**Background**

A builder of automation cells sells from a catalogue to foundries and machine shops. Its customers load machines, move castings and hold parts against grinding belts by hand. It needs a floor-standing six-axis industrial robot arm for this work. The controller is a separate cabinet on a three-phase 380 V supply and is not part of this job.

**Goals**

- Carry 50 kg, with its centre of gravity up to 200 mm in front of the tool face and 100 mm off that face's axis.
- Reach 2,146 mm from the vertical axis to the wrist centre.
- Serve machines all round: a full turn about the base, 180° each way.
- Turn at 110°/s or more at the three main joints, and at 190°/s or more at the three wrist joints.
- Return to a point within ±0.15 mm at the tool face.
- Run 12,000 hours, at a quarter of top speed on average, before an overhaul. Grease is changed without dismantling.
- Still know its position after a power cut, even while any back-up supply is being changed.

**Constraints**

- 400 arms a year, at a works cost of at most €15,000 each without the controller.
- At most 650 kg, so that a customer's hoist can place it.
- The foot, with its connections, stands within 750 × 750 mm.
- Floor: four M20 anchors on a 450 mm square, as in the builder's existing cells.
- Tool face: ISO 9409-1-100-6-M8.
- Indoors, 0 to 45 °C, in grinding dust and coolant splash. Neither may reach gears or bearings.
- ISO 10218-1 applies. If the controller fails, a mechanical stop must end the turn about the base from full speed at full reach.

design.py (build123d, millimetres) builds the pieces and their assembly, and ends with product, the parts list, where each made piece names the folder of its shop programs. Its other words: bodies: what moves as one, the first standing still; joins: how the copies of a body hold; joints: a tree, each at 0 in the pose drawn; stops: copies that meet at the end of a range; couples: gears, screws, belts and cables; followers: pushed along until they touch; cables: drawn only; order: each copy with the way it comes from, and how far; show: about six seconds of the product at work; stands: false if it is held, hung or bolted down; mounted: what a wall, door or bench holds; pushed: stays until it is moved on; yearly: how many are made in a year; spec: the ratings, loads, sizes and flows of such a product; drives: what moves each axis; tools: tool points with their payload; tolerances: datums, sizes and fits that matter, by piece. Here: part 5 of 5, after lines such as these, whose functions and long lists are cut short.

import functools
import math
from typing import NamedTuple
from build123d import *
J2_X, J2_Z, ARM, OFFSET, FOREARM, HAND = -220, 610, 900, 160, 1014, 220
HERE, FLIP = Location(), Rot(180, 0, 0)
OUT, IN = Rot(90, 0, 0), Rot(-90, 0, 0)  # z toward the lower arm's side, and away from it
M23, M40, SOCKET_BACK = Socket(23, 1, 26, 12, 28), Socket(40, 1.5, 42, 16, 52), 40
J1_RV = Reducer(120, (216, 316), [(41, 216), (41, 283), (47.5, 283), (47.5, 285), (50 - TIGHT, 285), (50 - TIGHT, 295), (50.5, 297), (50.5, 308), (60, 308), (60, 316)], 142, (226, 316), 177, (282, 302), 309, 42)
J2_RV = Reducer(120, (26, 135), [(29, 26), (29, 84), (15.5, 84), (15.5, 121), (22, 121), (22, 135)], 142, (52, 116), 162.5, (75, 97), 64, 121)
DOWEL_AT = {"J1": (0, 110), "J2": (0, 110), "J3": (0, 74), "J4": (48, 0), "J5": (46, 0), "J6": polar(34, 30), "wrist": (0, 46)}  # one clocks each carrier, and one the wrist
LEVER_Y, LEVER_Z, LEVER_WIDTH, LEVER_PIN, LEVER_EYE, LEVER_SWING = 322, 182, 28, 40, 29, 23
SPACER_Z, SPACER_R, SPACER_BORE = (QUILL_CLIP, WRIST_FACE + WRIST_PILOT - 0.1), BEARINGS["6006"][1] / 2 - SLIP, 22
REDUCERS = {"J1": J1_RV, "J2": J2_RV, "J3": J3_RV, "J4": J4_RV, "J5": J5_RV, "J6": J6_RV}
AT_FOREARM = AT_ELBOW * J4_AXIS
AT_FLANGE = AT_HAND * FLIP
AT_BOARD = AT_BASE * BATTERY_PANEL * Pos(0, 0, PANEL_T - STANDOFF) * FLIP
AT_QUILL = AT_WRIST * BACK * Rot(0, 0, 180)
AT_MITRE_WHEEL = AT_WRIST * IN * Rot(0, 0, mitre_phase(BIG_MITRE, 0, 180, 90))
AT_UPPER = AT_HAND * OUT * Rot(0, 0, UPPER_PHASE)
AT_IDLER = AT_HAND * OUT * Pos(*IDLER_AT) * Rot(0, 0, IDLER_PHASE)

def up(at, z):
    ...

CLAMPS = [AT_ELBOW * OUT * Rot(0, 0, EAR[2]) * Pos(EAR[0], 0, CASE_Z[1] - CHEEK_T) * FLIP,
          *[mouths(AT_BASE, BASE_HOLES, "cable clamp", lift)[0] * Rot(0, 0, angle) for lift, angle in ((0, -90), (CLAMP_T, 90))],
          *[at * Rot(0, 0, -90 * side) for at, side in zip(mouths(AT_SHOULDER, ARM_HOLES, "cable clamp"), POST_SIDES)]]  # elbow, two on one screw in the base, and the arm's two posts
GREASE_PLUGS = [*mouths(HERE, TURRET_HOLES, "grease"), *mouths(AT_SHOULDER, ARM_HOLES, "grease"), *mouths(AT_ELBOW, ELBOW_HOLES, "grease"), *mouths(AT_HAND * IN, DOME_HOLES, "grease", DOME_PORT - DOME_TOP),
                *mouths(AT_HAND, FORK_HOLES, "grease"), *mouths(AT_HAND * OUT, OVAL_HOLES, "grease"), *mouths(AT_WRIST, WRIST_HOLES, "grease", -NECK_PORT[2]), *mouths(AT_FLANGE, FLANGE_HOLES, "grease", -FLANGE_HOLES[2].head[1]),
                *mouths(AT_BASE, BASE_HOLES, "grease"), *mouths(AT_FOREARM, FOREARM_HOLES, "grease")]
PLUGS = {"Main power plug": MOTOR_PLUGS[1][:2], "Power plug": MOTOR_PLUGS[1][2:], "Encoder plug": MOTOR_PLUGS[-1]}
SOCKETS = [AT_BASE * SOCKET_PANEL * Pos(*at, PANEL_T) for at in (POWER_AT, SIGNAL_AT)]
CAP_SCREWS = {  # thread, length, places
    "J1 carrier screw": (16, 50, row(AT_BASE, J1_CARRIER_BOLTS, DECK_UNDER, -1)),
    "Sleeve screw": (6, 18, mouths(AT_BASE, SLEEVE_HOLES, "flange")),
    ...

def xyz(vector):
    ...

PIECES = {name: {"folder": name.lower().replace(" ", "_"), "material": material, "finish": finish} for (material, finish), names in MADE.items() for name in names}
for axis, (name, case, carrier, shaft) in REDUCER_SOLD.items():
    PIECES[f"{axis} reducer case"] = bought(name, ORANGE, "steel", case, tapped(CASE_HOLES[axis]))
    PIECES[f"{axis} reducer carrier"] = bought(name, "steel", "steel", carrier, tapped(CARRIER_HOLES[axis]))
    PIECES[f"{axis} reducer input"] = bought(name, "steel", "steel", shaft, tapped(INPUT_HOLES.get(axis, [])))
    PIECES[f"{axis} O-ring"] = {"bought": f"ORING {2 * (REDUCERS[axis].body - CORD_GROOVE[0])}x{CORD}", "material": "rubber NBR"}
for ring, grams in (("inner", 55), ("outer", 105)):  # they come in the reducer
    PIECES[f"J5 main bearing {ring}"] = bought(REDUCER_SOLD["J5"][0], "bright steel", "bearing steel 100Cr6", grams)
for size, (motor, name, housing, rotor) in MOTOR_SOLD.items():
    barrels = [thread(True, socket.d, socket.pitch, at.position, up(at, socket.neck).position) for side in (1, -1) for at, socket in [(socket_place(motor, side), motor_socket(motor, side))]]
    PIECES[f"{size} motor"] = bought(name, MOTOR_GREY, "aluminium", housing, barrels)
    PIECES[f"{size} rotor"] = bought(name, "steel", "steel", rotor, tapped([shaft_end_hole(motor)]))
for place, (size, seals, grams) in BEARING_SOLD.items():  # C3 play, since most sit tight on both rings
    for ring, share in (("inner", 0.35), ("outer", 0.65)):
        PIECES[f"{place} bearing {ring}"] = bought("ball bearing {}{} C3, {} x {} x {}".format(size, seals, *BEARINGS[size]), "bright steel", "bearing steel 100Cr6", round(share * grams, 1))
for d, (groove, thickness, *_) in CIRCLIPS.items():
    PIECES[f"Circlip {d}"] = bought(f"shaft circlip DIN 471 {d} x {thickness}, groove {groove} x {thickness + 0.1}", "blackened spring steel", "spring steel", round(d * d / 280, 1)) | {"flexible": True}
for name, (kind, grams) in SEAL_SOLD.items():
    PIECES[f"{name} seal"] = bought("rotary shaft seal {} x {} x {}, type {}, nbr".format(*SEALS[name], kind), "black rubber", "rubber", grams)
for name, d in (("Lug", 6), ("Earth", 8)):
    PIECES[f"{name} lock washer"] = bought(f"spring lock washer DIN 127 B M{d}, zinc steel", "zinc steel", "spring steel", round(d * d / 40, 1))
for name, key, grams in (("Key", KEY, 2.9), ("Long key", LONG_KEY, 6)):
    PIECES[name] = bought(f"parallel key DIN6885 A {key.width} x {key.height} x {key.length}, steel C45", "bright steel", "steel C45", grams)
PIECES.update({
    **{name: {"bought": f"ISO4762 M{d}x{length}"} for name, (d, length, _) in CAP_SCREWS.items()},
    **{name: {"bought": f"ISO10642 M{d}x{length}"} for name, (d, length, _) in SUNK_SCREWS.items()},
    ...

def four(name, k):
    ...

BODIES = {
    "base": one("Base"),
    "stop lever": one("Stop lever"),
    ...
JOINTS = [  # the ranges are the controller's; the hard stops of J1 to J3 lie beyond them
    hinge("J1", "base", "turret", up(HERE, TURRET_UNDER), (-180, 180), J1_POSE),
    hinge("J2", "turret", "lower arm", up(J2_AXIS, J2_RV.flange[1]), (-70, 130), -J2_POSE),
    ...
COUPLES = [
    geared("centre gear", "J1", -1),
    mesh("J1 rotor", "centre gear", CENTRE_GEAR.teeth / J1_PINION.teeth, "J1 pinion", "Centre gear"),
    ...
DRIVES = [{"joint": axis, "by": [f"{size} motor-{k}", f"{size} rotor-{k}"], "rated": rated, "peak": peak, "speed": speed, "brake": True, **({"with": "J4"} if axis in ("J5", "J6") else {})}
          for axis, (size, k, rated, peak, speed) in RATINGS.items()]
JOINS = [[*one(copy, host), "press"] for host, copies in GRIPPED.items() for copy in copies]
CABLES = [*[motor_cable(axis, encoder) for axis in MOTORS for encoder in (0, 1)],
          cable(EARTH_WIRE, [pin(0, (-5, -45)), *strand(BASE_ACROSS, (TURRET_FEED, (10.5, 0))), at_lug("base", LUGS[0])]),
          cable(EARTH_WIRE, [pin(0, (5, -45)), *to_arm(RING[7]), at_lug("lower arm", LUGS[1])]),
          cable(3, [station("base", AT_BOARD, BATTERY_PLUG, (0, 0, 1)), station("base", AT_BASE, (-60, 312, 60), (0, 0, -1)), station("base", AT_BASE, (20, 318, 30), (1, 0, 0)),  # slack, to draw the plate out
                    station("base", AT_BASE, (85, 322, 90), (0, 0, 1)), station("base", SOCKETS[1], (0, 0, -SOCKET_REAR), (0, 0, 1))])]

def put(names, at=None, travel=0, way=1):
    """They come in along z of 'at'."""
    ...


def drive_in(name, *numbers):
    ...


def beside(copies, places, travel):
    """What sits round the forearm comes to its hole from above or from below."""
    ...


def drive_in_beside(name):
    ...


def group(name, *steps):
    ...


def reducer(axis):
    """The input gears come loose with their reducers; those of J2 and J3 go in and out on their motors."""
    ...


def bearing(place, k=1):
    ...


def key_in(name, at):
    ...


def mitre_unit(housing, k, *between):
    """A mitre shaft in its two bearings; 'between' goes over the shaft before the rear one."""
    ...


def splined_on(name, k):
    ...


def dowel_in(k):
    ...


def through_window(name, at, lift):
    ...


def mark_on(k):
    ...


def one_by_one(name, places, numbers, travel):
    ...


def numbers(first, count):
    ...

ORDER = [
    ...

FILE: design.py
    group("quill", *mitre_unit("Mitre quill", 1, put("Mitre seal", AT_QUILL, 76)), put("Circlip 12", AT_QUILL, 65), put("Big mitre shim-1", AT_QUILL, 106), put(bearing("Quill", 1), AT_QUILL, 106),
          put("Quill spacer", AT_QUILL, 93), put(bearing("Quill", 2), AT_QUILL, 62), put("Circlip 30-1", AT_QUILL, 48)),
    group("pilot sleeve", put("Pilot sleeve"), put("Quill seal", AT_QUILL, 15, -1)),
    group("mitre wheel", put("Mitre wheel"), put("Big mitre shim-2", AT_MITRE_WHEEL, 85), put(bearing("Wheel"), AT_MITRE_WHEEL, 85), put("Circlip 30-2", AT_MITRE_WHEEL, 70), key_in("Long key", AT_MITRE_WHEEL),
          put("J5 reducer input", AT_MITRE_WHEEL, 65), put("Circlip 17-2", AT_MITRE_WHEEL, 15), put(bearing("Cover"), AT_MITRE_WHEEL, 8)),
    group("trunnion", *mitre_unit("Trunnion", 2)), group("cross cartridge", *mitre_unit("Cross cartridge", 3)), group("upright cartridge", *mitre_unit("Upright cartridge", 4), *splined_on("J6 reducer input", 3)),
    reducer("J5"), reducer("J6"), group("flange", put("Tool flange"), dowel_in(6)),
    group("wrist", put("Wrist body"), *one_by_one("Grease plug", GREASE_PLUGS, [17], 10), put("Swing housing", AT_FLANGE, 170), dowel_in(5), *mark_on(5),
          put("@trunnion", AT_UPPER, 90), drive_in("Trunnion screw"),
          put("@quill", AT_QUILL, 170), put("@pilot sleeve", AT_QUILL, 95), put("@mitre wheel", AT_MITRE_WHEEL, 70),
          put("@J5 reducer", AT_MITRE_WHEEL, 70), drive_in("J5 carrier screw"), put("Round cover", AT_MITRE_WHEEL, 25), drive_in("J5 case screw"),
          put("Cheek seal", AT_UPPER, 35), put(bearing("Cheek"), AT_UPPER, 40),  # the seal goes on back first, once the housing is centred
          put("@cross cartridge", AT_UPPER, 90), drive_in("Cartridge screw", *numbers(1, 4)), *splined_on("Spur gear-1", 1), *splined_on("Spur gear-2", 2),
          group("idler", put("Idler"), put(["Idler bearing cup", "Idler bearing needles"], AT_IDLER, 12)), put("Idler pin", AT_IDLER, 30), put("Idler shim-1", AT_IDLER, 20), put("@idler", AT_IDLER, 20), put("Idler shim-2", AT_IDLER, 10),
          put("Oval cover", AT_UPPER, 15), drive_in("Oval cover screw"), put("@upright cartridge", AT_FLANGE, 70), drive_in("Cartridge screw", *numbers(5, 4)),
          put("@J6 reducer", AT_FLANGE, 45), put("Collar", AT_FLANGE, 55), drive_in("J6 case screw"), *mark_on(6),
          put("@flange", AT_FLANGE, 12), drive_in("Flange screw"), *one_by_one("Grease plug", GREASE_PLUGS, [*numbers(13, 4), 18], 10)),
    put("@wrist", AT_FOREARM, 105), *beside(four("Wrist washer", 1), CAP_SCREWS["Wrist screw"][2], 20), *drive_in_beside("Wrist screw"),
    *[step for kind, places in PLUGS.items() for step in one_by_one(kind, places, numbers(1, len(places)), M40.neck)],
    through_window("Harness clamp-2", CLAMPS[1], 8), through_window("Harness clamp-3", CLAMPS[2], 32), drive_in("Clamp screw", 3),
    put("Socket plate", SOCKETS[0], 10), drive_in("Panel screw", *numbers(1, 4)), put(["Power socket", "Signal socket"], SOCKETS[0], 20), drive_in("Socket screw"),
    group("battery", put("Battery plate"), put(four("Standoff", 1), AT_BOARD, 12, -1), put("Battery board", AT_BOARD, 10), drive_in("Board screw")),
    put("@battery", AT_BOARD, 35, -1), drive_in("Panel screw", *numbers(5, 4)), put("Earth washer", HERE, 10), put("Earth lock washer", HERE, 10), drive_in("Earth screw"),
]


def pin_from_pilot(axis, at, z, way):
    """A carrier's seat and pilot as datums, and the place of its pin; the pin's hole goes along 'way'."""
    return {"datums": [xyz((at * Pos(0, -DOWEL_AT[axis][1], z)).position), xyz((at * Pos(REDUCERS[axis].hub, 0, z - 3 * way)).position)],
            "features": [{"at": xyz((at * Pos(*DOWEL_AT[axis], z + 5 * way)).position), "size": "H7", "position": 0.08}]}


TOLERANCES = {
    "Base": pin_from_pilot("J1", HERE, J1_RV.carrier[0], -1),
    "Lower arm": pin_from_pilot("J2", OUT, J2_RV.carrier[1], 1),
    "Pilot sleeve": {"datums": [[SPACER_R - 2, 0, SPACER_Z[0]]], "features": [{"at": [SPACER_BORE + 2, 0, SPACER_Z[1]], "place": 0.04}]},  # its length sets the quill's end play
}

product = {
    "name": "Six-axis industrial robot arm, 50 kg",
    "yearly": 400,
    "pieces": PIECES,
    "bodies": BODIES,
    "joins": JOINS,
    "joints": JOINTS,
    "couples": COUPLES,
    "followers": [{"joint": "stop lever", "between": ["Stop lever-1", "Stop dog-1"], "pushed": True}],
    "stops": [{"joint": "stop lever", "at": way * LEVER_SWING, "between": ["Stop lever-1", cup]} for way, cup in ((1, "Crush cup-1"), (-1, "Crush cup-2"))],
    "drives": DRIVES,
    "tools": [{"on": "Tool flange-1", "at": xyz(up(AT_FLANGE, HAND).position), "payload_kg": 50}],
    # The cabinet (3 x 380 V, 12 kVA) holds the six drives, the 24 V supply and the two-channel stop circuit, which cuts the drives and drops the brakes.
    # Motors, 400 V, from drives 1 to 6 by the power socket: J1 and J2 14 A (35 A peak) in 4 x 4 mm2 and J3 8 A (22 A) in 4 x 2.5 mm2, on the 40 A pins; J4 to J6 4 A (12 A) in 4 x 1 mm2, on 16 A pins; the fourth core is the earth.
    # Brakes, 24 V from the drives' brake outputs, by twelve more 16 A pins and a pair in each power cable: J1 and J2 1.3 A, J3 0.9 A, J4 to J6 0.6 A.
    # Encoders and winding thermistors, 5 V 0.15 A each, to the drives' feedback inputs by the signal socket and the six encoder cables.
    # Earth, 6 mm2 from the power socket to a stud in the base and to one on the lower arm; turret and elbow have theirs through their motors' flanges.
    # Encoder back-up, 3.6 V 0.6 mA, from the battery board by the last cable to the signal socket, and on by a pair in each encoder cable.
    # All that cross a joint, the earth lead too, are torsion-rated robot cables: PUR sheath, class 6 strands, spiral screens, for 360 degrees a metre each way.
    "cables": CABLES,
    "order": ORDER,
    "show": [
        {"move": {"J2": 45, "J3": -15, "J5": 30}, "seconds": 1},
        {"move": {"J2": 10, "J3": -25, "J5": -15, "J6": 90}, "seconds": 1},
        {"move": {"J1": 150, "J4": 90, "J5": 60, "J6": -90}, "seconds": 1.6},
        {"move": {"J1": 190, "J2": 50, "J3": -10, "J4": 0, "J5": 40, "J6": 0}, "seconds": 1},
        {"move": {"J1": 0, "J2": 0, "J3": 0, "J5": 0}, "seconds": 2},
    ],
    "tolerances": TOLERANCES,
    "stands": False,
    "mounted": ["Base-1"],
    "spec": {"grams": 550000, "mates": [["Tool flange-1", "PCD 100"]]},  # mass without the cabinet
}
